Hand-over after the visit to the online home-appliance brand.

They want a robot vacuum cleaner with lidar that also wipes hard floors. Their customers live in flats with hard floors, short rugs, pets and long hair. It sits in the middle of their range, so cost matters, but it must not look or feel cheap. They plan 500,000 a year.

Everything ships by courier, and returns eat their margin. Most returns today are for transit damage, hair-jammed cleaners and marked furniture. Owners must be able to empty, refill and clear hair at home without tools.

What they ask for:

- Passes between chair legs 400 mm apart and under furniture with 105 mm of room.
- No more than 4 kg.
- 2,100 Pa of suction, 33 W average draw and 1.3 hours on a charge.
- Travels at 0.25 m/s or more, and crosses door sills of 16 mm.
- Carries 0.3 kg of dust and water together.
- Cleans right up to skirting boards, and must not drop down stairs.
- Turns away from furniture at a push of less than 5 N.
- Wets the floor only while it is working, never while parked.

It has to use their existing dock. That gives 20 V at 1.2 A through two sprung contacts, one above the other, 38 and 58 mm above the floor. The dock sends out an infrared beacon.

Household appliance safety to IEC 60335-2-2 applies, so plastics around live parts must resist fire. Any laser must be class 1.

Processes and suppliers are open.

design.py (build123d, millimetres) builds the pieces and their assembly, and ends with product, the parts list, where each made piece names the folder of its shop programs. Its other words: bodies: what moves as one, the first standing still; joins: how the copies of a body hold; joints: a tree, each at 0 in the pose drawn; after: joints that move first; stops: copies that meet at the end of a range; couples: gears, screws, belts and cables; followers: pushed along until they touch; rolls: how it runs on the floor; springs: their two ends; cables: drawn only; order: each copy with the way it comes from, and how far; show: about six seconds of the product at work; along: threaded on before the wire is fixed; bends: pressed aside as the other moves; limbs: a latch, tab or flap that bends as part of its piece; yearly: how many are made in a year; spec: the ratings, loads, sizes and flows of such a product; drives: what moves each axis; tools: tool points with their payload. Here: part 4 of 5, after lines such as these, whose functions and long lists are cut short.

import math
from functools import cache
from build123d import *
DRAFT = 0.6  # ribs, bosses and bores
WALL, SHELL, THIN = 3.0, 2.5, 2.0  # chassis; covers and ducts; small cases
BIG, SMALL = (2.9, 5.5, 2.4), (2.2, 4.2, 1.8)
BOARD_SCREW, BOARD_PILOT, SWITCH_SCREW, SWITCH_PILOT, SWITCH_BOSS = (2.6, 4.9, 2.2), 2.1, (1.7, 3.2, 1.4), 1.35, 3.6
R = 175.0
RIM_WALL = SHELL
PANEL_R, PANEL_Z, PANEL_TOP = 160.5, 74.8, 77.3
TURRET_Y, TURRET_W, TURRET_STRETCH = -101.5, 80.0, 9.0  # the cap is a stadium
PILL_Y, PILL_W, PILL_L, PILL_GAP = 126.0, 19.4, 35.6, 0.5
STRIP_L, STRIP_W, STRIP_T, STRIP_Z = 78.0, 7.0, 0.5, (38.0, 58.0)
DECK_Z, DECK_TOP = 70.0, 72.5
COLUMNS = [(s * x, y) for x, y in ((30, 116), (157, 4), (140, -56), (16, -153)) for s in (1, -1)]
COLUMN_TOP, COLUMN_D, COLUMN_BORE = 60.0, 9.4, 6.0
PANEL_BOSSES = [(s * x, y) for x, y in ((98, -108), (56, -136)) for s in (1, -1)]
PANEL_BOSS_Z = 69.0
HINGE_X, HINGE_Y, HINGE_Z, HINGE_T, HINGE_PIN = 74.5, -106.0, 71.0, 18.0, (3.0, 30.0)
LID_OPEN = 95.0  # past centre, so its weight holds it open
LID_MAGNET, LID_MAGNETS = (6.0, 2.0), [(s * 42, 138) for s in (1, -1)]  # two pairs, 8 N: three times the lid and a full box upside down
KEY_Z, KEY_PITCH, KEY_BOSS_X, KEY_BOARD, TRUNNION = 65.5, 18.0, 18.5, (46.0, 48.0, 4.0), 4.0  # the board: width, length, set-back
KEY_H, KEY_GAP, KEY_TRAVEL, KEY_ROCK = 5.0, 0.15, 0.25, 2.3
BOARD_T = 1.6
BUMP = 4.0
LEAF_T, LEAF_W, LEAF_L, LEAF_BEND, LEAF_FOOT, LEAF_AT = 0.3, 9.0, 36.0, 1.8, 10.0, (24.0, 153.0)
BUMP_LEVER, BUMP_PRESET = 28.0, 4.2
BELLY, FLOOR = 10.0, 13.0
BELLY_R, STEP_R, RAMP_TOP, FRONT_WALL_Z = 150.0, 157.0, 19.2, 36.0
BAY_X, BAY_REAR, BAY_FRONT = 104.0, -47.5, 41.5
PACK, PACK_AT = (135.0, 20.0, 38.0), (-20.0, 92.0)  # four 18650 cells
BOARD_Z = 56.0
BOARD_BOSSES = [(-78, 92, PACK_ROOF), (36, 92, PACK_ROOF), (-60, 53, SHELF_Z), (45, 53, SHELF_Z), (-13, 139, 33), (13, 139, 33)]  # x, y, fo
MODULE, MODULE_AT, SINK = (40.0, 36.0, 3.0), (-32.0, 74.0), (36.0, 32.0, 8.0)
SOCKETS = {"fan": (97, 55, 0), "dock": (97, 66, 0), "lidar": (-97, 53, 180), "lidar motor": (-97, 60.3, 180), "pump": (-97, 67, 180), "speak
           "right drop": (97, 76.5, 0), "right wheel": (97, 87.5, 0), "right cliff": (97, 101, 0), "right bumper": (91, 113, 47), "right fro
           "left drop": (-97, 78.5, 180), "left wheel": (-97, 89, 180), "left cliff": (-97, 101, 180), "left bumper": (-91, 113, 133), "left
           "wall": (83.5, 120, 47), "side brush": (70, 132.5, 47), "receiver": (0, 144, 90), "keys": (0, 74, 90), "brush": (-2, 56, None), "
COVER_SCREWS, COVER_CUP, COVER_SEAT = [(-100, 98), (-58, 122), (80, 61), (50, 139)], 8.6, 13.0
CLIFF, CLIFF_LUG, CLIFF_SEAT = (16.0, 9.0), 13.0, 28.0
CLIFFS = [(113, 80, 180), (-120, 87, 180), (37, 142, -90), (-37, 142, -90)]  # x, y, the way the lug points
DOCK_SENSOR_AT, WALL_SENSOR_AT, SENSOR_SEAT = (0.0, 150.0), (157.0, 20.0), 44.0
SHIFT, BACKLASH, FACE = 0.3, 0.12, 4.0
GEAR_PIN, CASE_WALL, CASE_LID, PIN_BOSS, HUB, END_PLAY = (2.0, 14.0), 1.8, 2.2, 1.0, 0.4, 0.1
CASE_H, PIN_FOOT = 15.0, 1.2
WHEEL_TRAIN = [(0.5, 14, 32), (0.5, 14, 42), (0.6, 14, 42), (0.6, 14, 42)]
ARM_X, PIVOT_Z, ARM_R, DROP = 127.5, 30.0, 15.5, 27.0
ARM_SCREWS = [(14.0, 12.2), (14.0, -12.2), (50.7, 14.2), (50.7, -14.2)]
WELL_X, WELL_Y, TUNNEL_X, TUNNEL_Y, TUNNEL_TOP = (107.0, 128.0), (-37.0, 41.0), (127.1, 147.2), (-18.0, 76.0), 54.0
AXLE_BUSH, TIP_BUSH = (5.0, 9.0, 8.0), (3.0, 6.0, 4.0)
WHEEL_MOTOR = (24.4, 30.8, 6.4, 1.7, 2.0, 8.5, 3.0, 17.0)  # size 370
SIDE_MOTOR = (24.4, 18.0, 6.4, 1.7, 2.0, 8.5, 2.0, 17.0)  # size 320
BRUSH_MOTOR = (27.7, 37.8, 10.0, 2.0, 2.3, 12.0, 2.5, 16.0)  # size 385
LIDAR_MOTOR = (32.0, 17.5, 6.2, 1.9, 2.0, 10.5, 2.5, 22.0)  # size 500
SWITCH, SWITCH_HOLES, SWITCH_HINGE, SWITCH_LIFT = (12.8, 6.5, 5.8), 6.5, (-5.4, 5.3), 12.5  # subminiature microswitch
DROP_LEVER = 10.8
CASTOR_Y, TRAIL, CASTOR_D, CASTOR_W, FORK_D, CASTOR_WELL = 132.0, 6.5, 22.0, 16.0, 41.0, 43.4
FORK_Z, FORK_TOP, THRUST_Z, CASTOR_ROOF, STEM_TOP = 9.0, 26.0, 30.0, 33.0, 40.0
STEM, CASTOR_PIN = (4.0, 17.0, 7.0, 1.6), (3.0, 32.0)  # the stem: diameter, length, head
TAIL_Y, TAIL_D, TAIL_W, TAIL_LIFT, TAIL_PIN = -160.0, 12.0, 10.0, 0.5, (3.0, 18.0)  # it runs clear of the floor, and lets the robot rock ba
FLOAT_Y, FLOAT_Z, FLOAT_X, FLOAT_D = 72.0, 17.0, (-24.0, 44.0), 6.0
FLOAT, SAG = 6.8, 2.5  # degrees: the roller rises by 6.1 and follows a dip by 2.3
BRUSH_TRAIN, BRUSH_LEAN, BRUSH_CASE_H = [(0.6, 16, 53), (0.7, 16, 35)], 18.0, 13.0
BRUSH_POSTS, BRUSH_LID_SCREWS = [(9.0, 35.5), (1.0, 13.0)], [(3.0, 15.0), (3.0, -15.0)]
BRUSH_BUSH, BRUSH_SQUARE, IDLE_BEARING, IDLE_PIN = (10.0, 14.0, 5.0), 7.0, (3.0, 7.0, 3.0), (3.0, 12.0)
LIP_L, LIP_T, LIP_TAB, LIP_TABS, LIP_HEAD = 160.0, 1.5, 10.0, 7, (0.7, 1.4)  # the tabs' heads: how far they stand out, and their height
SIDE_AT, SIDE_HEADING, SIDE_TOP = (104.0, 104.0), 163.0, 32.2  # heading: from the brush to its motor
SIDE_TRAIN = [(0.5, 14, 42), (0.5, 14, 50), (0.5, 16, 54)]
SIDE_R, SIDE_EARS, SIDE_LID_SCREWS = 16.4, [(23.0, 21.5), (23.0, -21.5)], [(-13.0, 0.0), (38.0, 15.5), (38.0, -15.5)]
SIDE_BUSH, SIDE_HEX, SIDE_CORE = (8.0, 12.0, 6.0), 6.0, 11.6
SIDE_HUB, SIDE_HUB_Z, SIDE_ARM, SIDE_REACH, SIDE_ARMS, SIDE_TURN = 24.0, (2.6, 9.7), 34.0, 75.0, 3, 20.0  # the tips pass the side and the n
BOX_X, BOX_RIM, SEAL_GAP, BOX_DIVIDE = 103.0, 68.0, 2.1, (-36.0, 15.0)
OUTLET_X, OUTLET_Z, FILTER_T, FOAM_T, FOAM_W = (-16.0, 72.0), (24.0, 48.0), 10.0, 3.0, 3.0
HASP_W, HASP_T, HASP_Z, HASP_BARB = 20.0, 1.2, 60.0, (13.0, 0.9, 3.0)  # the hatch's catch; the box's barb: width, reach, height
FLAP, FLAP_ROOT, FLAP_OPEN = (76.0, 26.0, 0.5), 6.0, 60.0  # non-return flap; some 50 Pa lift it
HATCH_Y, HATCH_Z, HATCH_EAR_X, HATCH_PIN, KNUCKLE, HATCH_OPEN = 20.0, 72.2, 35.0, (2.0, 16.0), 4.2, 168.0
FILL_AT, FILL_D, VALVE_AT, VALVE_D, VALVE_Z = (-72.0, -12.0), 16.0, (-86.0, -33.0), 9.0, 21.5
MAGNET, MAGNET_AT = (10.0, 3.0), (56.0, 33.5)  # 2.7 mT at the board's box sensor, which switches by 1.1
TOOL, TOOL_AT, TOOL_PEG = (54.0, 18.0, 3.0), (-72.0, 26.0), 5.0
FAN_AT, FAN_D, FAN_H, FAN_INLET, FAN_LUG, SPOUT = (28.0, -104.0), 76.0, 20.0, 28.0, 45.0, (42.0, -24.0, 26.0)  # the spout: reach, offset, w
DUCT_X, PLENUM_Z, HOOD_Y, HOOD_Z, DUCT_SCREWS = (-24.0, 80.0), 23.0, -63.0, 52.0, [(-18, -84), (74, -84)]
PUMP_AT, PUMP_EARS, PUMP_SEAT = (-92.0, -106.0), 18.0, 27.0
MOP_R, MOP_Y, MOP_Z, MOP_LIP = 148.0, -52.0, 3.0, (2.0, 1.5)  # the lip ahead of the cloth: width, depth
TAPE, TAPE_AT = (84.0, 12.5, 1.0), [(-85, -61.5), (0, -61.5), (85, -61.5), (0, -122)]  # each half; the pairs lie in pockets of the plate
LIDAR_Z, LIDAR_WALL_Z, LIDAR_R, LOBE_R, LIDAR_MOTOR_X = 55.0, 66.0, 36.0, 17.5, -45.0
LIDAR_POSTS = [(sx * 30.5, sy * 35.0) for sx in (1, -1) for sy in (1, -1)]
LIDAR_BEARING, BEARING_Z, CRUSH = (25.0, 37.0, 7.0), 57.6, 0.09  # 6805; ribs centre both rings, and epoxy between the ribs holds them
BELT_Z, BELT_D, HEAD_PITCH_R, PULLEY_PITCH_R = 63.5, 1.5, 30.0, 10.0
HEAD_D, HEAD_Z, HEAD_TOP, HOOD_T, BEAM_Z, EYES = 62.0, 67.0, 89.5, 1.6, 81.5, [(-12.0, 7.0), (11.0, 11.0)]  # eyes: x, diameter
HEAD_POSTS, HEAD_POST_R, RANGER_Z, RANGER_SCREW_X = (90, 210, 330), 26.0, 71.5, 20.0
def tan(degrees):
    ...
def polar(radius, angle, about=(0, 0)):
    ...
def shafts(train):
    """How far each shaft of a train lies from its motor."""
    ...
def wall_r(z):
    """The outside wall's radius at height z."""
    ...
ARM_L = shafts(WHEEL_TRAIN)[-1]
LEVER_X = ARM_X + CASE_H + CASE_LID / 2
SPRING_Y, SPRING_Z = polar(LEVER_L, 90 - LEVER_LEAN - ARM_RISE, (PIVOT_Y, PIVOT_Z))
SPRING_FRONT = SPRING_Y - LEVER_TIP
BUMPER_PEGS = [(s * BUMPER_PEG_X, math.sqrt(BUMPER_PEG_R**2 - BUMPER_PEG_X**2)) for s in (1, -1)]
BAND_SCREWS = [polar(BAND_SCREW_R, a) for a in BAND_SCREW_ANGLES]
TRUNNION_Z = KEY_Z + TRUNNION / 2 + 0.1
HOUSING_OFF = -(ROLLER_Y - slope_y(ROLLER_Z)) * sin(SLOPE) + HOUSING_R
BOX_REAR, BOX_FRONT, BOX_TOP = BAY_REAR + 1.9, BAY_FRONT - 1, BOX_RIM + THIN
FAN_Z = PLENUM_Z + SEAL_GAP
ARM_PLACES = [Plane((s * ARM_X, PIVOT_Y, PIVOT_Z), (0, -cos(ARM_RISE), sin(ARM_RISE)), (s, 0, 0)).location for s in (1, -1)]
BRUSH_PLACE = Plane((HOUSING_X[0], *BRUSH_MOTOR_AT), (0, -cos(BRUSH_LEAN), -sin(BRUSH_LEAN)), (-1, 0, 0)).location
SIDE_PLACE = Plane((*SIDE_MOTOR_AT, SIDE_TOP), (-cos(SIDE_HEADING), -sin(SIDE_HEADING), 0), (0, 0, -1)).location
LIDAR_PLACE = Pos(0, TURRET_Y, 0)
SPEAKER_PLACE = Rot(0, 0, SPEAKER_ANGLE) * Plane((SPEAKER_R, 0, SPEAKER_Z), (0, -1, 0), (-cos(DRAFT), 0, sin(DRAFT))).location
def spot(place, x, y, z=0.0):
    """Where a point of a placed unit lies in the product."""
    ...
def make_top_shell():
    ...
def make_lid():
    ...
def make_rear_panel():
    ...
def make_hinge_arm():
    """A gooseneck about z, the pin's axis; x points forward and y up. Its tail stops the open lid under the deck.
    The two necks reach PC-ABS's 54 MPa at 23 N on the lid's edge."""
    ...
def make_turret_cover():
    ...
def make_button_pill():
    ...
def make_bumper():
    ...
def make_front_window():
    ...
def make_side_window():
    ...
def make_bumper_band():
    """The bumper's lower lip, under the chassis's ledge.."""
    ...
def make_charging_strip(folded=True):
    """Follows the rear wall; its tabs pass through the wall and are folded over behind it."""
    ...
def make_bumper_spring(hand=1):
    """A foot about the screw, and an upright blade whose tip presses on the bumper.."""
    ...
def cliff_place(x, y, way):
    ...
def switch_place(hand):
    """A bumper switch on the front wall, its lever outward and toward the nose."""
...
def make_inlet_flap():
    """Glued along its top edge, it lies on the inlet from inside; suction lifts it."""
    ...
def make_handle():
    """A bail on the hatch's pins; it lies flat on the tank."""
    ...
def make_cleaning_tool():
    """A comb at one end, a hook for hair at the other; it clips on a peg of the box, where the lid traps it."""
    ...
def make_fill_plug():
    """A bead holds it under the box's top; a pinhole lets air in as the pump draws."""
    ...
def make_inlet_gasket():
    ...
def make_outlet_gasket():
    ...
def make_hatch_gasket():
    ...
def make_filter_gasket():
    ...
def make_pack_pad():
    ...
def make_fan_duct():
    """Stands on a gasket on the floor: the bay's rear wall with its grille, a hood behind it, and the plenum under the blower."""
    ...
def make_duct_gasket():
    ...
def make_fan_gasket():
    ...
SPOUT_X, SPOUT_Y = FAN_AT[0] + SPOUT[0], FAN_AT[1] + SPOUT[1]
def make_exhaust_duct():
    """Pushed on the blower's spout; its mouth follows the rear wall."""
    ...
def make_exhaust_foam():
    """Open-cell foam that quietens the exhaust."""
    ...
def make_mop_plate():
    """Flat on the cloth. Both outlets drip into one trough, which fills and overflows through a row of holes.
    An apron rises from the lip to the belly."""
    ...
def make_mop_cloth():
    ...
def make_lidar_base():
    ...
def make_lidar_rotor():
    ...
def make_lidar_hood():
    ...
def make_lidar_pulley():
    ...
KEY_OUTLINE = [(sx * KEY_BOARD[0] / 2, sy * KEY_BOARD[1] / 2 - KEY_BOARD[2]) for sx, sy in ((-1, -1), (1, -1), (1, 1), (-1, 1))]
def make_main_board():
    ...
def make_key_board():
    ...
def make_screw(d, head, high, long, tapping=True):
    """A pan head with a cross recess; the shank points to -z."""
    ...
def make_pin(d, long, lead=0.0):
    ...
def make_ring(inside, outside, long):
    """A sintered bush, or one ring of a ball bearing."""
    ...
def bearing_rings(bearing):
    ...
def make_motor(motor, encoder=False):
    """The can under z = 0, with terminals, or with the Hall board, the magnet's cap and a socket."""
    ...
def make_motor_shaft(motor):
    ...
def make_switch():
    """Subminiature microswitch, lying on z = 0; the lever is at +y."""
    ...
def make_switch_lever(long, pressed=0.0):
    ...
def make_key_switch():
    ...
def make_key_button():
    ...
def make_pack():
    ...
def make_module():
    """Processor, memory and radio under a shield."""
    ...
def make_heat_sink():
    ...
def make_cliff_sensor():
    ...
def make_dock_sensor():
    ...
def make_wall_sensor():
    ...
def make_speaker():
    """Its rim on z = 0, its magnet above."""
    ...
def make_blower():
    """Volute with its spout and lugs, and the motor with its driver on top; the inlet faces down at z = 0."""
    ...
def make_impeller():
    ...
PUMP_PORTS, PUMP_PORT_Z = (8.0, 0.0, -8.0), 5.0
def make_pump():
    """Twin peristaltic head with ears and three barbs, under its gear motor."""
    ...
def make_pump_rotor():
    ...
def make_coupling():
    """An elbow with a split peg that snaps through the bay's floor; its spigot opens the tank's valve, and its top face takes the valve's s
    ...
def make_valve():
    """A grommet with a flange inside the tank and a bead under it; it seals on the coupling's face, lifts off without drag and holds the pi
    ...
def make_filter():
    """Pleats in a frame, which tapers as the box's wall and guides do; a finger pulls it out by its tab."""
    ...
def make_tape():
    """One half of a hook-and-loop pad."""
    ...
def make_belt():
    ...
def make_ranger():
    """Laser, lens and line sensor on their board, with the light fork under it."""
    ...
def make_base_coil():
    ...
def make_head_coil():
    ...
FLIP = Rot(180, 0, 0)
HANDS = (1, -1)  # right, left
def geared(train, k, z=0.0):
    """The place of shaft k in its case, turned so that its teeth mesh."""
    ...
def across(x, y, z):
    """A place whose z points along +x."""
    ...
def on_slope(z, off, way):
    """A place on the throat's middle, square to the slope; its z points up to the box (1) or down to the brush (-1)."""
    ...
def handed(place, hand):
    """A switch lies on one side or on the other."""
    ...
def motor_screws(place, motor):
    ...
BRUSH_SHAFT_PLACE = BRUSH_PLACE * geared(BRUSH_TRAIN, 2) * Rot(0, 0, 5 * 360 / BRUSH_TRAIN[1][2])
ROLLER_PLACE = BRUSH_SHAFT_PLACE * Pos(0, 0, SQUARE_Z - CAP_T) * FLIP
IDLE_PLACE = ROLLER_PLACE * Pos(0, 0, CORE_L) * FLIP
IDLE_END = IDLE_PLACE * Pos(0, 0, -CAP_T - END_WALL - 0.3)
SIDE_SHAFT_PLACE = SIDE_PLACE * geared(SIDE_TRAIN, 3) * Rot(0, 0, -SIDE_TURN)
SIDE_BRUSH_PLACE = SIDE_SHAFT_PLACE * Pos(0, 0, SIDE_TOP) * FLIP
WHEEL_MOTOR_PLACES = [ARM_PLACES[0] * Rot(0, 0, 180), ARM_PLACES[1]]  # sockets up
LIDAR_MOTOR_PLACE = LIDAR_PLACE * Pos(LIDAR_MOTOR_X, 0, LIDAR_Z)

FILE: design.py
SWITCH_PLACES = [handed(switch_place(s), -s) for s in HANDS] + [handed(Pos(s * DROP_SWITCH_AT[0], DROP_SWITCH_AT[1], TUNNEL_TOP), s) for s in HANDS]
FLAP_PLACE = on_slope(FLAP_Z, WALL + SEAL_GAP + THIN, 1)
KEY_PLACES = [Pos(0, PILL_Y + s * KEY_PITCH / 2, KEY_Z) for s in HANDS]
CASE_TOP = CASE_H + CASE_LID
SENSOR_SEATS = [*((at, CLIFF_SEAT) for at in CLIFF_SCREWS), (DOCK_SENSOR_AT, SENSOR_SEAT), (WALL_SENSOR_AT, FRONT_WALL_Z)]

if __name__ == "__main__":
    long_screw, screw = (make_screw(*BIG, long) for long in (9.5, 8))
    case_screw, small_screw = (make_screw(*SMALL, long) for long in (8, 6.5))
    board_screw, switch_screw = make_screw(*BOARD_SCREW, 7), make_screw(*SWITCH_SCREW, 10)
    m3, m2_5, m2 = (make_screw(*size, 5, False) for size in ((3, 5.6, 2.4), (2.5, 5, 2.1), (2, 4, 1.6)))
    assembly = Compound(children=[
        # body
        Pos() * make_chassis(),  # Chassis-1
        Pos() * make_bottom_cover(),  # Bottom cover-1
        Pos() * make_top_shell(),  # Top shell-1
        Pos() * make_rear_panel(),  # Rear panel-1
        Pos() * make_turret_cover(),  # Turret cover-1
        Pos() * make_lid(),  # Lid-1
        *[across(s * HINGE_X, HINGE_Y, HINGE_Z) * make_hinge_arm() for s in HANDS],  # Hinge arm
        *[across(s * HINGE_X - HINGE_PIN[1] / 2, HINGE_Y, HINGE_Z) * make_pin(*HINGE_PIN) for s in HANDS],  # Hinge pin
        *[Pos(*at, PANEL_Z - LID_MAGNET[1]) * make_pin(*LID_MAGNET, 0.2) for at in LID_MAGNETS],  # Lid magnet
        *[Pos(*at, DECK_TOP - LID_MAGNET[1]) * make_pin(*LID_MAGNET, 0.2) for at in LID_MAGNETS],  # Deck magnet
        *[Pos(0, R - wall_r(z - STRIP_W / 2), z) * make_charging_strip() for z in STRIP_Z],  # Charging strip
        *[Pos(*at, COLUMN_TOP - THIN) * FLIP * long_screw for at in COLUMNS],  # Shell screw
        *[Pos(*at, COVER_SEAT - THIN) * FLIP * long_screw for at in COVER_SCREWS],  # Cover screw
        *[Pos(*at, PANEL_BOSS_Z - THIN) * FLIP * small_screw for at in PANEL_BOSSES],  # Panel screw
        # keys
        Pos() * make_button_pill(),  # Button pill-1
        Pos(0, PILL_Y, KEY_Z - BOARD_T) * make_key_board(),  # Key board-1
        *[place * make_key_switch() for place in KEY_PLACES],  # Key switch
        *[place * make_key_button() for place in KEY_PLACES],  # Key plunger
        *[Pos(s * KEY_BOSS_X, PILL_Y, KEY_Z - BOARD_T) * FLIP * small_screw for s in HANDS],  # Key board screw
        # bumper
        Pos() * make_bumper(),  # Bumper-1
        Pos() * make_bumper_band(),  # Bumper band-1
        Pos() * make_front_window(),  # Front window-1
        Pos() * make_side_window(),  # Side window-1
        *[Pos(*at, RAMP_TOP) * FLIP * small_screw for at in BAND_SCREWS],  # Band screw
        Pos(*LEAF_SCREWS[0], FRONT_WALL_Z) * make_bumper_spring(1),  # Right bumper spring-1
        Pos(*LEAF_SCREWS[1], FRONT_WALL_Z) * make_bumper_spring(-1),  # Left bumper spring-1
        *[Pos(*at, FRONT_WALL_Z + LEAF_T) * screw for at in LEAF_SCREWS],  # Spring screw
        *[place * make_switch() for place in SWITCH_PLACES[:2]],  # Bumper switch
        *[place * make_switch_lever(BUMP_LEVER, BUMP_PRESET) for place in SWITCH_PLACES[:2]],  # Bumper switch lever
        *[place * make_switch() for place in SWITCH_PLACES[2:]],  # Microswitch
        *[place * make_switch_lever(DROP_LEVER) for place in SWITCH_PLACES[2:]],  # Microswitch lever
        *[Pos(*spot(place, -SWITCH_HOLES / 2, 0, SWITCH[2] / 2)) * Pos(0, 0, SWITCH[2] / 2) * switch_screw for place in SWITCH_PLACES],  # Switch screw
        # wheel modules
        *[arm * make_arm_case() for arm in ARM_PLACES],  # Arm case
        ARM_PLACES[0] * make_arm_lid(1),  # Right arm lid-1
        ARM_PLACES[1] * make_arm_lid(-1),  # Left arm lid-1
        *[arm * Pos(*at, CASE_TOP) * case_screw for arm in ARM_PLACES for at in ARM_SCREWS],  # Arm screw
        *[place * make_motor(WHEEL_MOTOR, True) for place in WHEEL_MOTOR_PLACES],  # Wheel motor
        *[arm * make_motor_shaft(WHEEL_MOTOR) for arm in ARM_PLACES],  # Wheel motor shaft
        *[place * m3 for arm in ARM_PLACES for place in motor_screws(arm, WHEEL_MOTOR)],  # Wheel motor screw
        *[case * Pos(0, 0, GEAR_FOOT) * make_motor_pinion() for case in (*ARM_PLACES, SIDE_PLACE)],  # Motor pinion
        *[arm * Pos(x, 0, PIN_FOOT) * make_pin(*GEAR_PIN) for arm in ARM_PLACES for x in ARM_PINS],  # Gear pin
        *[arm * geared(WHEEL_TRAIN, 1, GEAR_FOOT) * make_first_gear() for arm in ARM_PLACES],  # First gear
        *[arm * geared(WHEEL_TRAIN, 2, GEAR_TOP) * FLIP * make_second_gear() for arm in ARM_PLACES],  # Second gear
        *[arm * geared(WHEEL_TRAIN, 3, GEAR_FOOT) * make_third_gear() for arm in ARM_PLACES],  # Third gear
        *[arm * geared(WHEEL_TRAIN, 4, AXLE_GEAR_Z) * make_axle_gear() for arm in ARM_PLACES],  # Axle gear
        *[arm * geared(WHEEL_TRAIN, 4) * make_wheel_axle() for arm in ARM_PLACES],  # Wheel axle
        *[arm * geared(WHEEL_TRAIN, 4) * make_wheel() for arm in ARM_PLACES],  # Wheel
        *[arm * geared(WHEEL_TRAIN, 4) * make_tyre() for arm in ARM_PLACES],  # Tyre
        *[arm * Pos(ARM_L, 0, BUSH_Z - AXLE_BUSH[2]) * make_ring(*AXLE_BUSH) for arm in ARM_PLACES],  # Axle bush
        *[arm * Pos(ARM_L, 0, TIP_BUSH_Z) * make_ring(*TIP_BUSH) for arm in ARM_PLACES],  # Tip bush
        *[arm * Pos(ARM_L, 0) * make_dust_shield() for arm in ARM_PLACES],  # Dust shield
        Pos() * make_wheel_cover(1),  # Right wheel cover-1
        Pos() * make_wheel_cover(-1),  # Left wheel cover-1
        *[Pos(*at, PIVOT_Z + THIN) * screw for at in HOOD_SCREWS],  # Wheel cover screw
        *[Location((s * LEVER_X, SPRING_REAR, SPRING_Z), (-90, 0, 0)) * make_wheel_spring() for s in HANDS],  # Wheel spring
        # castor and tail roller
        Pos(0, CASTOR_Y) * make_castor_fork(),  # Castor fork-1
        Pos(0, CASTOR_Y, STEM_TOP) * make_castor_stem(),  # Castor stem-1
        across(0, CASTOR_Y - TRAIL, CASTOR_D / 2) * make_castor_roller(),  # Castor roller-1
        across(-CASTOR_PIN[1] / 2, CASTOR_Y - TRAIL, CASTOR_D / 2) * make_pin(*CASTOR_PIN),  # Castor pin-1
        across(0, TAIL_Y, TAIL_Z) * make_tail_roller(),  # Tail roller-1
        across(-TAIL_PIN[1] / 2, TAIL_Y, TAIL_Z) * make_pin(*TAIL_PIN),  # Tail pin-1
        # main brush
        Pos() * make_brush_housing(),  # Brush housing-1
        Pos() * make_brush_guard(),  # Brush guard-1
        Location((LIP_X, LIP_Y + LIP_T / 2, 0), (90, 0, 0)) * make_floor_lip(),  # Floor lip-1
        on_slope(BOOT_Z, HOUSING_OFF, 1) * make_boot(),  # Boot-1
        BRUSH_PLACE * make_brush_case(),  # Brush case-1
        BRUSH_PLACE * make_brush_lid(),  # Brush lid-1
        *[BRUSH_PLACE * Pos(*at, BRUSH_CASE_H + CASE_LID) * case_screw for at in BRUSH_LID_SCREWS + BRUSH_EARS],  # Brush lid screw
        BRUSH_PLACE * make_motor(BRUSH_MOTOR),  # Brush motor-1
        BRUSH_PLACE * make_motor_shaft(BRUSH_MOTOR),  # Brush motor shaft-1
        *[place * m2_5 for place in motor_screws(BRUSH_PLACE, BRUSH_MOTOR)],  # Brush motor screw
        BRUSH_PLACE * Pos(0, 0, BRUSH_MOTOR[5] - FACE - 1) * make_brush_pinion(),  # Brush pinion-1
        BRUSH_PLACE * Pos(BRUSH_PIN, 0, PIN_FOOT) * make_pin(GEAR_PIN[0], BRUSH_CASE_H - 1),  # Brush gear pin-1
        BRUSH_PLACE * geared(BRUSH_TRAIN, 1, GEAR_FOOT + BRUSH_GEAR_L) * FLIP * make_brush_gear(),  # Brush gear-1
        BRUSH_SHAFT_PLACE * make_brush_shaft(),  # Brush shaft-1
        BRUSH_PLACE * Pos(BRUSH_L, 0, BRUSH_FOOT) * make_ring(*BRUSH_BUSH),  # Brush bush-1
        ROLLER_PLACE * make_roller_core(),  # Roller core-1
        *[ROLLER_PLACE * Rot(0, 0, a) * make_roller_blade() for a in (0, 180)],  # Roller blade
        *[ROLLER_PLACE * Rot(0, 0, a) * make_bristle_strip() for a in (90, 270)],  # Bristle strip
        ROLLER_PLACE * make_drive_cap(),  # Drive cap-1
        IDLE_PLACE * make_idle_cap(),  # Idle cap-1
        IDLE_END * make_pin(*IDLE_PIN),  # Idle pin-1
        IDLE_END * bearing_rings(IDLE_BEARING)[0],  # Idle bearing inner ring-1
        IDLE_END * bearing_rings(IDLE_BEARING)[1],  # Idle bearing outer ring-1
        # side brush
        SIDE_PLACE * make_side_case(),  # Side case-1
        SIDE_PLACE * make_side_lid(),  # Side lid-1
        *[SIDE_PLACE * Pos(*at, CASE_TOP) * case_screw for at in SIDE_LID_SCREWS],  # Side lid screw
        *[Pos(*at, SIDE_TOP) * screw for at in SIDE_BOSSES],  # Side case screw
        SIDE_PLACE * make_motor(SIDE_MOTOR),  # Side motor-1
        SIDE_PLACE * make_motor_shaft(SIDE_MOTOR),  # Side motor shaft-1
        *[place * m2 for place in motor_screws(SIDE_PLACE, SIDE_MOTOR)],  # Side motor screw
        *[SIDE_PLACE * Pos(x, 0, PIN_FOOT) * make_pin(*GEAR_PIN) for x in SIDE_PINS],  # Side gear pin
        SIDE_PLACE * geared(SIDE_TRAIN, 1, GEAR_FOOT) * make_side_first_gear(),  # Side first gear-1
        SIDE_PLACE * geared(SIDE_TRAIN, 2, GEAR_TOP) * FLIP * make_side_second_gear(),  # Side second gear-1
        SIDE_SHAFT_PLACE * make_side_shaft(),  # Side shaft-1
        SIDE_PLACE * Pos(SIDE_L, 0, CASE_H) * make_ring(*SIDE_BUSH),  # Side bush-1
        SIDE_BRUSH_PLACE * make_side_hub(),  # Side hub-1
        SIDE_BRUSH_PLACE * make_side_brush(),  # Side brush-1
        *[SIDE_BRUSH_PLACE * Rot(0, 0, 360 / SIDE_ARMS * k) * make_side_tuft() for k in range(SIDE_ARMS)],  # Tuft
        # dust and water box
        Pos() * make_box(),  # Box-1
        Pos() * make_box_top(),  # Box top-1
        Pos() * make_hatch(),  # Hatch-1
        Pos() * make_handle(),  # Handle-1
        *[across(s * HATCH_EAR_X - HATCH_PIN[1] / 2, HATCH_Y, HATCH_Z) * make_pin(*HATCH_PIN) for s in HANDS],  # Hatch pin
        Pos(sum(DUST_X) / 2, sum(DUST_Y) / 2, BOX_TOP) * make_hatch_gasket(),  # Hatch gasket-1
        on_slope(sum(INLET_Z) / 2, WALL + SEAL_GAP, -1) * make_inlet_gasket(),  # Inlet gasket-1
        FLAP_PLACE * make_inlet_flap(),  # Inlet flap-1
        Pos(*FILL_AT, BOX_TOP) * make_fill_plug(),  # Fill plug-1
        Pos(*TOOL_AT, BOX_TOP) * make_cleaning_tool(),  # Cleaning tool-1
        Pos() * make_filter(),  # Filter-1
        Location((sum(FILTER_X) / 2, FILTER_Y - FILTER_LEAN / 2, sum(FILTER_Z) / 2), (90 + DRAFT, 0, 0)) * make_filter_gasket(),  # Filter gasket-1
        Pos(*MAGNET_AT, BOX_TOP) * make_pin(*MAGNET, 0.2),  # Box magnet-1
        Pos(*VALVE_AT) * make_valve(),  # Tank valve-1
        # air
        Pos() * make_fan_duct(),  # Fan duct-1
        Pos(0, 0, FLOOR) * make_duct_gasket(),  # Duct gasket-1
        *[Pos(*at, PLENUM_Z) * screw for at in DUCT_SCREWS],  # Duct screw
        Location((sum(OUTLET_X) / 2, BAY_REAR, sum(OUTLET_Z) / 2), (-90, 0, 0)) * make_outlet_gasket(),  # Outlet gasket-1
        Pos(*FAN_AT, PLENUM_Z) * make_fan_gasket(),  # Fan gasket-1
        Pos(*FAN_AT, FAN_Z) * make_blower(),  # Blower-1
        Pos(*FAN_AT, FAN_Z) * make_impeller(),  # Impeller-1
        *[Pos(*at, FAN_Z + THIN) * screw for at in FAN_SCREWS],  # Blower screw
        Pos() * make_exhaust_duct(),  # Exhaust duct-1
        across(SPOUT_X + 4, SPOUT_Y, FAN_Z + FAN_H / 2) * make_exhaust_foam(),  # Exhaust foam-1
        # water
        Pos(*VALVE_AT) * make_coupling(),  # Tank coupling-1
        Pos(*PUMP_AT, PUMP_SEAT) * make_pump(),  # Pump-1
        Pos(*PUMP_AT, PUMP_SEAT) * make_pump_rotor(),  # Pump rotor-1
        *[Pos(*at, PUMP_SEAT + THIN) * screw for at in PUMP_SCREWS],  # Pump screw
        Pos() * make_mop_plate(),  # Mop plate-1
        Pos() * make_mop_cloth(),  # Mop cloth-1
        *[Pos(*at, MOP_Z + TAPE[2]) * make_tape() for at in TAPE_AT],  # Hook tape
        *[Pos(*at, MOP_Z) * make_tape() for at in TAPE_AT],  # Loop tape
        # lidar
        LIDAR_PLACE * make_lidar_base(),  # Lidar base-1
        *[LIDAR_PLACE * Pos(*at, DECK_Z - THIN) * FLIP * small_screw for at in LIDAR_POSTS],  # Lidar screw
        LIDAR_MOTOR_PLACE * make_motor(LIDAR_MOTOR),  # Lidar motor-1
        LIDAR_MOTOR_PLACE * make_motor_shaft(LIDAR_MOTOR),  # Lidar motor shaft-1
        *[place * m2_5 for place in motor_screws(LIDAR_MOTOR_PLACE, LIDAR_MOTOR)],  # Lidar motor screw
        LIDAR_PLACE * Pos(LIDAR_MOTOR_X, 0) * make_lidar_pulley(),  # Lidar pulley-1
        LIDAR_PLACE * Pos(0, 0, BELT_Z) * make_belt(),  # Lidar belt-1
        LIDAR_PLACE * Pos(0, 0, BEARING_Z) * bearing_rings(LIDAR_BEARING)[0],  # Lidar bearing inner ring-1
        LIDAR_PLACE * Pos(0, 0, BEARING_Z) * bearing_rings(LIDAR_BEARING)[1],  # Lidar bearing outer ring-1
        LIDAR_PLACE * make_base_coil(),  # Base coil-1
        LIDAR_PLACE * make_head_coil(),  # Head coil-1
        LIDAR_PLACE * make_lidar_rotor(),  # Lidar rotor-1
        LIDAR_PLACE * make_ranger(),  # Ranger-1
        *[LIDAR_PLACE * Pos(s * RANGER_SCREW_X, 0, RANGER_Z + 1.2) * small_screw for s in HANDS],  # Ranger screw
        LIDAR_PLACE * make_lidar_hood(),  # Lidar hood-1
        *[LIDAR_PLACE * Pos(*polar(HEAD_POST_R, a + 180), HEAD_TOP) * small_screw for a in HEAD_POSTS],  # Hood screw
        # electrics
        Pos(0, 0, BOARD_Z) * make_main_board(),  # Main board-1
        Pos(*MODULE_AT, BOARD_Z + BOARD_T) * make_module(),  # Mapping module-1
        Pos(*MODULE_AT, BOARD_Z + BOARD_T + MODULE[2]) * make_heat_sink(),  # Heat sink-1
        *[Pos(x, y, BOARD_Z + BOARD_T) * board_screw for x, y, _ in BOARD_BOSSES],  # Board screw
        Pos(*PACK_AT, BELLY + 1) * make_pack(),  # Battery pack-1
        Pos(*PACK_AT, BELLY + 1 + PACK[2]) * make_pack_pad(),  # Pack pad-1
        *[cliff_place(*cliff) * Pos(CLIFF_LUG, 0) * make_cliff_sensor() for cliff in CLIFFS],  # Cliff sensor
        Pos(*DOCK_SENSOR_AT) * make_dock_sensor(),  # Dock receiver-1
        Pos(*WALL_SENSOR_AT) * make_wall_sensor(),  # Wall sensor-1
        *[Pos(*at, z + THIN) * screw for at, z in SENSOR_SEATS],  # Sensor screw
        SPEAKER_PLACE * make_speaker(),  # Speaker-1
    ])


# ---------------------------------------------------------------- leads and tubes

PLUG_Z = BOARD_Z + BOARD_T + 2.2
LANE_X, LANE_Z = (133.0, 137.0), (63.0, 66.0)  # between a wheel's fender and its spring

def lead(d, finish, corners, on="frame", start="frame"):
    """A cable through corners, each rounded to a little over three diameters; its last bend and its end move with the body on."""
    corners = [Vector(corner) for corner in corners]
    ways = [(b - a).normalized() for a, b in zip(corners, corners[1:])]
    marks = [(corners[0], ways[0])]
    for corner, before, after in zip(corners[1:], ways, ways[1:]):
        reach = 3.2 * d * tan(before.get_angle(after) / 2)
        marks += [(corner - before * reach, before), (corner + after * reach, after)]
    marks.append((corners[-1], ways[-1]))
    return {"d": d, "finish": finish, "through": [[on if k >= len(marks) - 2 else start, [round(v, 2) for v in at], [round(v, 3) for v in way]] for k, (at, way) in enumerate(marks)]}


def loom(d, corners, on="frame"):
    """Several cores in one sleeve."""
    return lead(d, "black rubber", corners, on)


def twin(d, corners, ends, on="frame"):
    """A red and a black wire side by side; at the last they part to two terminals, which they meet as corners[-1] meets the terminals' middle."""
    middle = (Vector(ends[0]) + Vector(ends[1])) / 2
    return [lead(d, colour, [*(Vector(c) + Vector(1, 1, 1) * (0.42 * d * s) for c in corners[:-1]), Vector(corners[-1]) + Vector(end) - middle, end], on)
            for s, colour, end in zip(HANDS, ("red rubber", "black rubber"), ends)]


def plug(name, out=10.0):
    """From a socket of the main board, straight out of its mouth."""
    x, y, facing = SOCKETS[name]
    return [(x, y, BOARD_Z), (x, y, BOARD_Z - out)] if facing is None else [(x, y, PLUG_Z), (*polar(out, facing, (x, y)), PLUG_Z)]


def rearward(name, lane, level):
    """From a socket, past the wheel, to the rear of the chassis."""
    (x, y, _), z = SOCKETS[name], LANE_Z[level]
    return [*plug(name), *((math.copysign(LANE_X[lane], x), along, z) for along in (y, -38)), (math.copysign(LANE_X[lane] - 10, x), -66, z - 1)]


def tabs(place, motor):
    return [spot(place, s * motor[0] / 3, 0, -motor[1] - 2) for s in HANDS]


def contacts(place):
    return [spot(place, x, -5, SWITCH[2] / 2) for x in (-5.08, 0)]


def side_leads(n, side, s):
    """Wheel, drop switch, bumper switch and two cliff sensors of one side."""
    motor, bump, drop = WHEEL_MOTOR_PLACES[n - 1], SWITCH_PLACES[n - 1], SWITCH_PLACES[n + 1]
    (cliff_x, cliff_y, _), (front_x, front_y, _) = CLIFFS[n - 1], CLIFFS[n + 1]
    inside = spot(bump, -2.54, -12, SWITCH[2] / 2)
    return [
        loom(2.5, [*plug(f"{side} wheel", 23), (s * 120, 62, 53), *(spot(motor, 0, y, -WHEEL_MOTOR[1] - 2.2) for y in (20, 11))], f"{side} arm"),
        *twin(1, [*plug(f"{side} drop", 40), (s * 151, 70, 57), (s * 151, 27, 57), spot(drop, -2.54, -13.5, SWITCH[2] / 2)], contacts(drop)),
        *twin(1, [*plug(f"{side} bumper", 7), (*inside[:2], PLUG_Z), inside], contacts(bump)),
        loom(2, [*plug(f"{side} cliff", 16), (cliff_x, cliff_y + 2, 42), (cliff_x, cliff_y + 2, CLIFF_SEAT + THIN)]),
        loom(2, [*plug(f"{side} front cliff", 8.5), (s * 46, 152.5, 46), (front_x, front_y + 2, 37), (front_x, front_y + 2, CLIFF_SEAT + THIN)]),
    ]


def key_core(off, colour):
    """One of the keys' four cores, off pitches from the plugs' middle. The sockets face each other, so it changes sides to join like pins."""
    start = [Vector(at) + (1.25 * off, 0, 0) for at in plug("keys")]
    loop = [Vector(x, y, KEY_Z + z) + Vector(-1, 1, 1) * (0.7 * off) for x, y, z in ((22, 84, 1), (52, 84, 1), (52, 56, 1.8), (0, 56, 1.8))]
    end = [Vector(-1.25 * off, y, KEY_Z + 1.8) for y in (90, PILL_Y + KEY_OUTLINE[0][1] + 1)]
    return lead(0.9, f"{colour} rubber", start + loop + end)


def water_tube(*corners):
    return lead(4, "clear", corners)


def barb(k, out=0.0):
    return PUMP_AT[0] + PUMP_PORTS[k], PUMP_AT[1] + 19 + out, PUMP_SEAT + PUMP_PORT_Z


TAB_X = STRIP_L / 2 + 2
STRIP_TABS = [(TAB_X, -math.sqrt((wall_r(z) - RIM_WALL - STRIP_T - 0.2) ** 2 - TAB_X**2), z) for z in STRIP_Z]


# ---------------------------------------------------------------- product

X, Y, Z = (1, 0, 0), (0, 1, 0), (0, 0, 1)
BACK_X, BACK_Y, DOWN = (-1, 0, 0), (0, -1, 0), (0, 0, -1)
SIDES = list(zip((1, 2), ("right", "left"), HANDS, ARM_PLACES))
WHITE, GREY, DARK, BLACK, NATURAL = "#f3f3f1 plastic", "#c9cacc plastic", "#55575a plastic", "black plastic", "#ece9df plastic"


def made(material, finish, *names, **more):
    return {name: {"folder": name.lower().replace(" ", "_"), "material": material, "finish": finish, **more} for name in names}


def bought(sold_as, *names, **more):
    return {name: {"bought": sold_as, **more} for name in names}


def unit(sold_as, fixed, moving, grams, finish=BLACK, material="ABS", **more):
    """A bought unit in two parts; grams: of each."""
    return {**bought(sold_as, fixed, grams=grams[0], finish=finish, material=material, **more), **bought(sold_as, moving, grams=grams[1], finish=finish, material=material)}


def motor_unit(sold_as, name, motor, grams):
    holes = [{"male": False, "d": motor[6], "pitch": {2: 0.4, 2.5: 0.45, 3: 0.5}[motor[6]], "from": [0, s * motor[7] / 2, 0], "to": [0, s * motor[7] / 2, -4]} for s in HANDS]
    return unit(sold_as, name, name + " shaft", (grams, 0.3), "zinc steel", "steel", threads=holes)


def of(name, count=1, batch=1):
    """The names of count copies; batch 2 gives the next so many."""
    return [f"{name}-{k + 1 + count * (batch - 1)}" for k in range(count)]


def one(*names, n=1):
    return [f"{name}-{n}" for name in names]


def joined(how, base, *others):
    return [[other, base, how] for other in others]


def hinge(name, on, at, axis, **more):
    return {"name": name, "type": "hinge", "on": on, "moves": name, "at": list(at), "axis": list(axis), **more}


def slide(name, at, axis, travel, **more):
    return {"name": name, "type": "slide", "on": "frame", "moves": name, "at": list(at), "axis": list(axis), "range": [0, travel], **more}


def stop(joint, at, *between):
    return {"joint": joint, "at": at, "between": list(between)}


def put(copies, way=None, travel=30, **more):
    return {"put": [copies] if isinstance(copies, str) else copies, **({"from": list(way), "travel": travel} if way else {}), **more}


def group(name, first, *steps):
    return {"group": name, "steps": [put(first), *steps]}


def way_of(place, z=1):
    return [round(z * v, 4) for v in Plane(place).z_dir]


# Each gear train: its stages, the body and place of its case, and for each shaft from the motor on its body and its gear
TRAINS = [
    *((WHEEL_TRAIN, f"{side} arm", arm, [f"{side} {part}" for part in ("rotor", "first gear", "second gear", "third gear", "wheel")],
       one("Motor pinion", "First gear", "Second gear", "Third gear", "Axle gear", n=n)) for n, side, _, arm in SIDES),
    (BRUSH_TRAIN, "brush housing", BRUSH_PLACE, ["brush rotor", "brush gear", "main brush"], one("Brush pinion", "Brush gear", "Brush shaft")),
    (SIDE_TRAIN, "frame", SIDE_PLACE, ["side rotor", "side first gear", "side second gear", "side brush"], ["Motor pinion-3", *one("Side first gear", "Side second gear", "Side shaft")]),
]
LEVERS = ["right bumper switch", "left bumper switch", "right drop switch", "left drop switch"]
HASP_BEND = 7.0
UNLATCHED = {"lid": LID_OPEN, "box": 40, "hasp": HASP_BEND}
LEVER_COPIES = of("Bumper switch lever", 2) + of("Microswitch lever", 2)
KEYS = ["power key", "home key"]


def arm_steps(n, side, hand):
    out, inward, lid = (hand, 0, 0), (-hand, 0, 0), f"{side.title()} arm lid-1"
    return [
        group(f"{side} wheel", f"Wheel-{n}", put(f"Tyre-{n}", in_place="poured"), put(f"Wheel axle-{n}", inward, 45)),
        group(f"{side} lid", lid, put(f"Tip bush-{n}", inward, 10)),
        group(f"{side} arm", f"Arm case-{n}", put(f"Axle bush-{n}", inward, 12), put(f"Dust shield-{n}", inward, 12),
              put(of("Gear pin", 3, n), out, 20), put(one("Wheel motor", "Wheel motor shaft", n=n), inward, 20),
              put(of("Wheel motor screw", 2, n), out, 20), *(put(gear, out, 20) for gear in one("Motor pinion", "First gear", "Third gear", "Second gear", n=n)),
              put(f"@{side} wheel", inward, 30), put(f"Axle gear-{n}", out, 20), put(f"@{side} lid", out, 12), put(of("Arm screw", len(ARM_SCREWS), n), out, 12)),
        group(f"{side} cover", f"{side.title()} wheel cover-1", put(one("Microswitch", "Microswitch lever", n=n), Z, 20), put(f"Switch screw-{n + 2}", Z, 20)),
    ]


product = {
    "name": "Robot vacuum and mop with lidar",
    "yearly": 500000,
    "pieces": {
        **made("PC-ABS V0", GREY, "Chassis", "Bottom cover"),
        **made("PC-ABS V0", WHITE, "Top shell"),
        **made("PC-ABS", WHITE, "Rear panel", "Lid", "Hinge arm", "Bumper", "Bumper band", "Turret cover"),
        **made("PC", WHITE, "Button pill"),
        **made("PC", BLACK, "Front window", "Side window"),
        **made("PC-ABS V0", BLACK, "Lidar base", "Lidar rotor", "Lidar hood"),
        **made("phosphor bronze", "nickel", "Charging strip", set=True),
        **made("stainless spring steel 301", "stainless steel", "Right bumper spring", "Left bumper spring", flexible=True),
        **made("PC-ABS V0", DARK, "Arm case", "Right arm lid", "Left arm lid", "Right wheel cover", "Left wheel cover", "Brush housing", "Brush case", "Side case", "Side lid", "Fan duct", "Exhaust duct"),
        **made("ABS", GREY, "Wheel", "Brush guard", "Mop plate", "Handle", "Roller core", "Dust shield", "Cleaning tool"),
        **made("ABS", "clear", "Box", "Box top", "Hatch"),
        **made("acetal (POM)", NATURAL, "Motor pinion", "First gear", "Second gear", "Third gear", "Axle gear", "Brush pinion", "Brush gear", "Brush shaft", "Side first gear",
               "Side second gear", "Side shaft", "Drive cap", "Idle cap", "Lidar pulley", "Castor roller", "Tail roller"),
        **made("PA6", GREY, "Castor fork", "Brush lid", "Side hub"),
        **made("TPE", "dark grey rubber", "Tyre", "Roller blade"),
        **made("TPE", "white rubber", "Side brush"),
        **made("rubber EPDM", "black rubber", "Floor lip"),
        **made("rubber EPDM", "black rubber", "Inlet flap", flexible=True),
        **made("silicone", "black rubber", "Boot", flexible=True),
        **made("silicone", "grey rubber", "Fill plug"),
        **made("foam", "black foam", "Hatch gasket", "Inlet gasket", "Outlet gasket", "Filter gasket", "Fan gasket", "Duct gasket", "Exhaust foam", "Pack pad"),
        **made("felt", "grey felt", "Mop cloth"),
        **made("cold-heading steel C10C", "zinc steel", "Wheel axle", "Castor stem"),
        **made("spring steel", "spring steel", "Wheel spring"),
        **made("FR4", "green plastic", "Main board", "Key board"),
        **bought("TAPPING 2.9x9.5", "Shell screw", "Cover screw"),
        **bought("TAPPING 2.9x8", "Spring screw", "Wheel cover screw", "Side case screw", "Duct screw", "Blower screw", "Pump screw", "Sensor screw"),
        **bought("TAPPING 2.6x7", "Board screw"),
        **bought("TAPPING 2.2x8", "Arm screw", "Brush lid screw", "Side lid screw"),
        **bought("TAPPING 1.7x10", "Switch screw"),
        **bought("TAPPING 2.2x6.5", "Panel screw", "Key board screw", "Band screw", "Lidar screw", "Ranger screw", "Hood screw"),
        # the motors' screws have a locking patch
        **bought("ISO7045 M3x5", "Wheel motor screw"),
        **bought("ISO7045 M2.5x5", "Brush motor screw", "Lidar motor screw"),
        **bought("ISO7045 M2x5", "Side motor screw"),
        **bought("ISO2338 2x14", "Gear pin", "Side gear pin"),
        **bought("ISO2338 2x12", "Brush gear pin"),
        **bought("ISO2338 3x32", "Castor pin"),
        **bought("ISO2338 3x18", "Tail pin"),
        **bought("MAGNET 10x3", "Box magnet"),
        **bought("MAGNET 6x2", "Lid magnet", "Deck magnet"),
        **{name: {"bought": "pin {:g} x {:g}, knurled {}".format(*size, where), "material": "stainless steel 303", "finish": "stainless steel"}
           for name, size, where in (("Hinge pin", HINGE_PIN, "in the middle"), ("Hatch pin", HATCH_PIN, "in the middle"), ("Idle pin", IDLE_PIN, "at one end"))},
        **bought("BEARING 683", "Idle bearing inner ring", "Idle bearing outer ring"),
        **bought("BEARING 6805", "Lidar bearing inner ring", "Lidar bearing outer ring"),
        **{name: {"bought": "sintered bronze bush {:g} x {:g} x {:g}".format(*size), "material": "sintered bronze", "finish": "bronze"}
           for name, size in (("Axle bush", AXLE_BUSH), ("Tip bush", TIP_BUSH), ("Brush bush", BRUSH_BUSH), ("Side bush", SIDE_BUSH))},
        **motor_unit("brushed DC motor 370, 12 V, 6000 rpm, 1.2 A stall, knurled shaft, with two-channel Hall encoder", "Wheel motor", WHEEL_MOTOR, 58),
        **motor_unit("brushed DC motor 385, 12 V, 9500 rpm, 4.3 A stall, knurled shaft", "Brush motor", BRUSH_MOTOR, 75),
        **motor_unit("brushed DC motor 320, 12 V, 6000 rpm, 0.5 A stall, knurled shaft", "Side motor", SIDE_MOTOR, 30),
        **motor_unit("brushed DC motor 500, 5 V, 2200 rpm, 0.3 A stall, knurled shaft", "Lidar motor", LIDAR_MOTOR, 45),
        **unit("brushless DC motor with suction fan, 14.4 V 22 W, 2100 Pa, with driver and speed output", "Blower", "Impeller", (125, 40)),
        **unit("twin peristaltic pump with gear motor, 5 V 0.5 W", "Pump", "Pump rotor", (34, 4), WHITE),
        **bought("inductive power transmitter module 16 mm, 5 V 1.5 W, with infrared data link", "Base coil", grams=3, finish=BLACK, material="PC"),
        **bought("inductive power receiver module 16 mm, 5 V 1 W, with infrared data link", "Head coil", grams=3, finish=BLACK, material="PC"),
        **unit("subminiature microswitch with 28 mm spring leaf lever, 13 x 6, 3 A", "Bumper switch", "Bumper switch lever", (0.7, 0.15)),
        **unit("subminiature microswitch with lever, 13 x 6, 3 A", "Microswitch", "Microswitch lever", (0.7, 0.1)),
        **unit("sealed tactile switch 6 x 6, 5 high, SMD, 1.6 N", "Key switch", "Key plunger", (0.25, 0.05)),
        **bought("lithium-ion battery pack 4S1P 18650, 14.4 V 3200 mAh, with protection board and thermistor", "Battery pack", grams=210, finish="blue plastic", material="PVC"),
        **bought("laser triangulation range sensor module, 5 V 1 W, class 1, with light fork", "Ranger", grams=24, finish=BLACK, material="PC"),
        **bought("infrared cliff sensor module, 3.3 V", "Cliff sensor", grams=4, finish=BLACK, material="PC"),
        **bought("infrared dock receiver module, 3.3 V", "Dock receiver", grams=5, finish=BLACK, material="PC"),
        **bought("infrared wall distance sensor module, 3.3 V", "Wall sensor", grams=4, finish=BLACK, material="PC"),
        **bought("mylar cone speaker 28 mm, 8 ohm, 1 W", "Speaker", grams=6, finish=BLACK, material="steel"),
        **bought("round drive belt 65 x 1.5, endless, stretched by 7 %", "Lidar belt", grams=0.5, finish="black rubber", material="rubber NBR", flexible=True),
        **bought("nylon strip brush", "Bristle strip", grams=6, finish=GREY, material="PA6"),
        **bought("tuft of nylon bristles", "Tuft", grams=0.3, finish=WHITE, material="PA6"),
        **bought("pleated filter cassette E11 with mesh, foam and pull tab", "Filter", grams=14, finish=WHITE, material="ABS"),
        **bought("push-open tank valve in a grommet for a 9 mm hole", "Tank valve", grams=1, finish="black rubber", material="rubber EPDM"),
        **bought("barbed elbow for tube 2 x 4, with valve spigot and snap-in peg", "Tank coupling", grams=1, finish=WHITE, material="acetal (POM)"),
        **unit("low-profile hook-and-loop tape 12.5 x 84, 2 mm mated, hook side self-adhesive", "Hook tape", "Loop tape", (0.4, 0.4), WHITE, "PA6"),  # the halves peel apart for washing
        **bought("quad-core processor module with 2.4 GHz Wi-Fi, 5 V 2 W, castellated", "Mapping module", grams=10, finish="nickel", material="FR4"),
        **bought("finned heat sink 36 x 32 x 8 with thermal tape", "Heat sink", finish="black anodised aluminium", material="aluminium 6063-T6"),
    },
    "bodies": {
        "frame": ["Chassis-1"],
        **{body: [gear] for *_, bodies, gears in TRAINS for body, gear in zip(bodies[1:-1], gears[1:-1])},
        **{f"{side} arm": [*one("Arm case", "Wheel motor", "Axle bush", "Tip bush", "Dust shield", n=n), f"{side.title()} arm lid-1", *of("Arm screw", len(ARM_SCREWS), n), *of("Wheel motor screw", 2, n),
                           *of("Gear pin", 3, n)] for n, side, *_ in SIDES},
        **{f"{side} rotor": one("Wheel motor shaft", "Motor pinion", n=n) for n, side, *_ in SIDES},
        **{f"{side} wheel": one("Wheel", "Tyre", "Wheel axle", "Axle gear", n=n) for n, side, *_ in SIDES},
        "castor": one("Castor fork", "Castor stem", "Castor pin"),
        "castor roller": ["Castor roller-1"],
        "tail roller": ["Tail roller-1"],
        "brush housing": [*one("Brush housing", "Brush guard", "Floor lip", "Boot", "Brush case", "Brush lid", "Brush motor", "Brush gear pin", "Brush bush", "Idle bearing outer ring"),
                          *of("Brush lid screw", 4), *of("Brush motor screw", 2)],
        "brush rotor": one("Brush motor shaft", "Brush pinion"),
        "main brush": [*one("Brush shaft", "Roller core", "Drive cap", "Idle cap", "Idle pin", "Idle bearing inner ring"), *of("Roller blade", 2), *of("Bristle strip", 2)],
        "side rotor": ["Side motor shaft-1", "Motor pinion-3"],
        "side brush": [*one("Side shaft", "Side hub", "Side brush"), *of("Tuft", SIDE_ARMS)],
        "fan": ["Impeller-1"],
        "pump": ["Pump rotor-1"],
        "lidar": [*one("Lidar rotor", "Lidar hood", "Ranger", "Lidar bearing inner ring", "Head coil"), *of("Ranger screw", 2), *of("Hood screw", len(HEAD_POSTS))],
        "lidar pulley": one("Lidar pulley", "Lidar motor shaft"),
        "lid": ["Lid-1", *of("Hinge arm", 2), *of("Hinge pin", 2), *of("Lid magnet", 2)],
        "bumper": [*one("Bumper", "Bumper band", "Front window", "Side window"), *of("Band screw", len(BAND_SCREWS))],
        "pill": ["Button pill-1"],
        **{key: [copy] for key, copy in zip(KEYS, of("Key plunger", 2))},
        **{lever: [copy] for lever, copy in zip(LEVERS, LEVER_COPIES)},
        "box": [*one("Box", "Box top", "Hatch gasket", "Inlet gasket", "Inlet flap", "Fill plug", "Box magnet", "Cleaning tool", "Tank valve"), *of("Hatch pin", 2)],
        "filter": one("Filter", "Filter gasket"),
        "hatch": ["Hatch-1"],
        "handle": ["Handle-1"],
    },
    "joins": [
        *joined("weld", "Lid-1", *of("Hinge arm", 2)),
        *joined("glue", "Lid-1", *of("Lid magnet", 2)),
        *joined("glue", "Top shell-1", *of("Deck magnet", 2)),
        *joined("stake", "Top shell-1", *of("Charging strip", 2)),
        *joined("solder", "Key board-1", *of("Key switch", 2)),
        *joined("glue", "Bumper-1", "Front window-1", "Side window-1"),
        *joined("snap", "Chassis-1", "Tank coupling-1"),
        *joined("glue", "Chassis-1", "Speaker-1", "Duct gasket-1"),
        *joined("glue", "Battery pack-1", "Pack pad-1"),
        *joined("solder", "Main board-1", "Mapping module-1"),
        *joined("glue", "Mapping module-1", "Heat sink-1"),
        *joined("glue", "Filter-1", "Filter gasket-1"),
        *(join for n, side, *_ in SIDES for join in (
            *joined("press", f"Hinge arm-{n}", f"Hinge pin-{n}"),
            *joined("press", f"Arm case-{n}", f"Axle bush-{n}", *of("Gear pin", 3, n)),  # each pin's far end stands in a socket of the lid
            *joined("glue", f"Arm case-{n}", f"Dust shield-{n}"),
            *joined("press", f"{side.title()} arm lid-1", f"Tip bush-{n}"),
            *joined("press", f"Wheel motor shaft-{n}", f"Motor pinion-{n}"),
            *joined("press", f"Wheel axle-{n}", f"Wheel-{n}", f"Axle gear-{n}"),
            *joined("overmould", f"Wheel-{n}", f"Tyre-{n}"))),
        *joined("press", "Castor fork-1", "Castor stem-1"),
        *joined("snap", "Castor fork-1", "Castor pin-1"),
        *joined("snap", "Chassis-1", "Tail pin-1"),
        *joined("snap", "Brush housing-1", "Brush guard-1"),  # the guard, the side brush, the mop plate, the fill plug and the cleaning tool come off by hand
        *joined("snap", "Brush guard-1", "Floor lip-1"),
        *joined("snap", "Brush housing-1", "Boot-1"),
        *joined("press", "Brush case-1", "Brush gear pin-1", "Brush bush-1"),
        *joined("press", "Brush motor shaft-1", "Brush pinion-1"),
        *joined("press", "Roller core-1", "Drive cap-1", "Idle cap-1"),
        *joined("press", "Idle pin-1", "Idle cap-1", "Idle bearing inner ring-1"),
        *joined("press", "Side case-1", *of("Side gear pin", 2)),
        *joined("press", "Side lid-1", "Side bush-1"),
        *joined("press", "Side motor shaft-1", "Motor pinion-3"),
        *joined("snap", "Side shaft-1", "Side hub-1"),
        *joined("overmould", "Side brush-1", "Side hub-1", *of("Tuft", SIDE_ARMS)),
        *joined("weld", "Box-1", "Box top-1"),
        *joined("press", "Box top-1", *of("Hatch pin", 2), "Fill plug-1", "Cleaning tool-1"),
        *joined("glue", "Box top-1", "Hatch gasket-1", "Box magnet-1"),
        *joined("glue", "Box-1", "Inlet gasket-1", "Inlet flap-1"),
        *joined("press", "Box-1", "Tank valve-1"),
        *joined("glue", "Fan duct-1", "Outlet gasket-1", "Fan gasket-1"),
        *joined("press", "Blower-1", "Exhaust duct-1"),
        *joined("press", "Exhaust duct-1", "Exhaust foam-1"),
        *joined("snap", "Chassis-1", "Mop plate-1"),
        *joined("glue", "Mop plate-1", *of("Hook tape", len(TAPE_AT))),
        *joined("sew", "Mop cloth-1", *of("Loop tape", len(TAPE_AT))),
        *joined("glue", "Lidar base-1", "Lidar bearing outer ring-1", "Base coil-1"),
        *joined("glue", "Lidar rotor-1", "Lidar bearing inner ring-1", "Head coil-1"),
        *joined("press", "Lidar motor shaft-1", "Lidar pulley-1"),
    ],
    "joints": [
        *(hinge(f"{side} arm", "frame", spot(arm, 0, 0), X, range=[0, DROP], lifted=True) for _, side, _, arm in SIDES),
        hinge("brush housing", "frame", (0, FLOAT_Y, FLOAT_Z), BACK_X, range=[-SAG, FLOAT], lifted=True),  # as drawn, its weight rests on the floor; it sags over a dip, or when the robot is lifted
        *(hinge(body, on, spot(place, x, 0), Z if on == "frame" else BACK_X) for train, on, place, bodies, _ in TRAINS for body, x in zip(bodies, shafts(train))),
        hinge("castor", "frame", (0, CASTOR_Y, THRUST_Z), Z),
        hinge("castor roller", "castor", (0, CASTOR_Y - TRAIL, CASTOR_D / 2), BACK_X),
        hinge("tail roller", "frame", (0, TAIL_Y, TAIL_Z), BACK_X),
        hinge("fan", "frame", (*FAN_AT, FAN_Z + FAN_H), Z),
        hinge("pump", "frame", (*PUMP_AT, PUMP_SEAT + 10), Z),
        hinge("lidar", "frame", (0, TURRET_Y, BELT_Z), Z),
        hinge("lidar pulley", "frame", (LIDAR_MOTOR_X, TURRET_Y, BELT_Z), Z),
        hinge("lid", "frame", (0, HINGE_Y, HINGE_Z), X, range=[0, LID_OPEN]),
        slide("bumper", (0, BUMPER_PEGS[0][1], DECK_TOP), BACK_Y, BUMP),  # a glancing hit swings it about one peg and trips that side alone
        hinge("pill", "frame", (0, PILL_Y, TRUNNION_Z), X, range=[-KEY_ROCK, KEY_ROCK]),
        *(slide(key, place.position, DOWN, KEY_TRAVEL) for key, place in zip(KEYS, KEY_PLACES)),
        *(hinge(lever, "frame", spot(place, *SWITCH_HINGE, SWITCH[2] / 2), way_of(place, -1), range=[-pressed, SWITCH_LIFT - 2 - pressed])
          for lever, place, pressed in zip(LEVERS, SWITCH_PLACES, (BUMP_PRESET, BUMP_PRESET, 0, 0))),
        slide("box", (0, 0, BOX_RIM), Z, DECK_TOP - FLOOR + 4, comes_out=True, after={"lid": LID_OPEN}, holds_by=["Box-1", "Outlet gasket-1"]),
        hinge("hatch", "box", (0, HATCH_Y, HATCH_Z), BACK_X, range=[0, HATCH_OPEN], after=UNLATCHED, holds_by=["Hatch-1", "Box-1"]),
        hinge("handle", "box", (0, HATCH_Y, HATCH_Z), X, range=[0, HATCH_OPEN], after={"lid": LID_OPEN}),
        slide("filter", (sum(FILTER_X) / 2, FILTER_Y, FILTER_Z[1]), Z, 52, on="box", comes_out=True, after={**UNLATCHED, "hatch": 120}, holds_by=["Filter gasket-1", "Box-1"]),
    ],
    "limbs": [
        {"name": "hasp", "of": "Hatch-1", "box": [[HASP_X - HASP_W, HASP_Y - 1, HASP_Z - 6], [HASP_X + HASP_W, BOX_REAR, BOX_TOP + 0.5]], "at": [HASP_X, HASP_Y + HASP_T / 2, BOX_TOP + 0.5],
         "axis": list(BACK_X), "range": [0, HASP_BEND], "after": {"lid": LID_OPEN, "box": UNLATCHED["box"]}},
        {"name": "inlet flap", "of": "Inlet flap-1", "box": [[-FLAP[0], -1, -1], [FLAP[0], FLAP[1] - FLAP_ROOT, 1]], "at": list(spot(FLAP_PLACE, 0, FLAP[1] - FLAP_ROOT, FLAP[2])),
         "axis": list(BACK_X), "range": [0, FLAP_OPEN]},
    ],
    "stops": [
        *(stop(f"{side} arm", 0, f"Arm case-{n}", f"{side.title()} wheel cover-1") for n, side, *_ in SIDES),
        *(stop(f"{side} arm", DROP, f"{side.title()} arm lid-1", f"{side.title()} wheel cover-1") for _, side, *_ in SIDES),
        stop("brush housing", -SAG, "Brush housing-1", "Bottom cover-1"),
        stop("brush housing", FLOAT, "Brush housing-1", "Chassis-1"),
        stop("lid", 0, "Lid-1", "Top shell-1"),
        stop("lid", LID_OPEN, "Hinge arm-1", "Top shell-1"),
        stop("bumper", 0, "Bumper-1", "Top shell-1"),
        stop("bumper", BUMP, "Bumper-1", "Chassis-1"),
        stop("hatch", 0, "Hatch-1", "Hatch gasket-1"),
        stop("hatch", HATCH_OPEN, "Hatch-1", "Handle-1"),
        stop("handle", 0, "Handle-1", "Box top-1"),
        stop("handle", HATCH_OPEN, "Handle-1", "Hatch-1"),
    ],
    "couples": [
        *({"follows": bodies[k], "drive": bodies[k + 1], "ratio": -driven / driver, "between": gears[k:k + 2]}
          for train, _, _, bodies, gears in TRAINS for k, (_, driver, driven) in reversed(list(enumerate(train)))),
        {"follows": "lidar pulley", "drive": "lidar", "between": ["Lidar pulley-1", "Lidar rotor-1"], "belt": "Lidar belt-1"},
    ],
    "followers": [
        *({"joint": key, "between": [copy, "Button pill-1"], "toward": -1} for key, copy in zip(KEYS, of("Key plunger", 2))),
        *({"joint": lever, "between": [copy, by], "toward": -1}
          for lever, copy, by in zip(LEVERS, LEVER_COPIES, one("Bumper", "Bumper", "Right arm lid", "Left arm lid"))),
    ],
    "springs": [{"copy": f"Wheel spring-{n}", "from": ["frame", [s * LEVER_X, SPRING_REAR, SPRING_Z]], "to": [f"{side} arm", [s * LEVER_X, SPRING_FRONT, SPRING_Z]]} for n, side, s, _ in SIDES],
    "bends": [[leaf, "Bumper-1"] for leaf in one("Right bumper spring", "Left bumper spring")] + [["Boot-1", copy] for copy in one("Chassis", "Inlet gasket", "Box")],
    "rolls": {"along": list(Y), "wheels": [["right wheel", "Tyre-1"], ["left wheel", "Tyre-2"], ["castor roller", "Castor roller-1"]]},
    "drives": [
        # an 18 mm sill asks 0.59 N m of each wheel; the tail roller takes what a start, a bump or the open lid would tip back
        *({"joint": f"{side} wheel", "by": one("Wheel motor", "Wheel motor shaft", n=n), "rated": 0.1, "peak": 0.6, "speed": 480} for n, side, *_ in SIDES),
        {"joint": "main brush", "by": one("Brush motor", "Brush motor shaft"), "rated": 0.05, "peak": 0.25, "speed": 6600},
        {"joint": "side brush", "by": one("Side motor", "Side motor shaft"), "rated": 0.03, "peak": 0.12, "speed": 900},
        {"joint": "fan", "by": one("Blower", "Impeller"), "rated": 0.01, "peak": 0.015, "speed": 102000},
        {"joint": "pump", "by": one("Pump", "Pump rotor"), "rated": 0.02, "peak": 0.06, "speed": 360},
        {"joint": "lidar", "by": one("Lidar motor", "Lidar motor shaft"), "rated": 0.003, "peak": 0.012, "speed": 2160},
    ],
    "tools": [{"on": "Box-1", "at": [0, -15, 40], "payload_kg": 0.3}],  # a full tank and a full bin
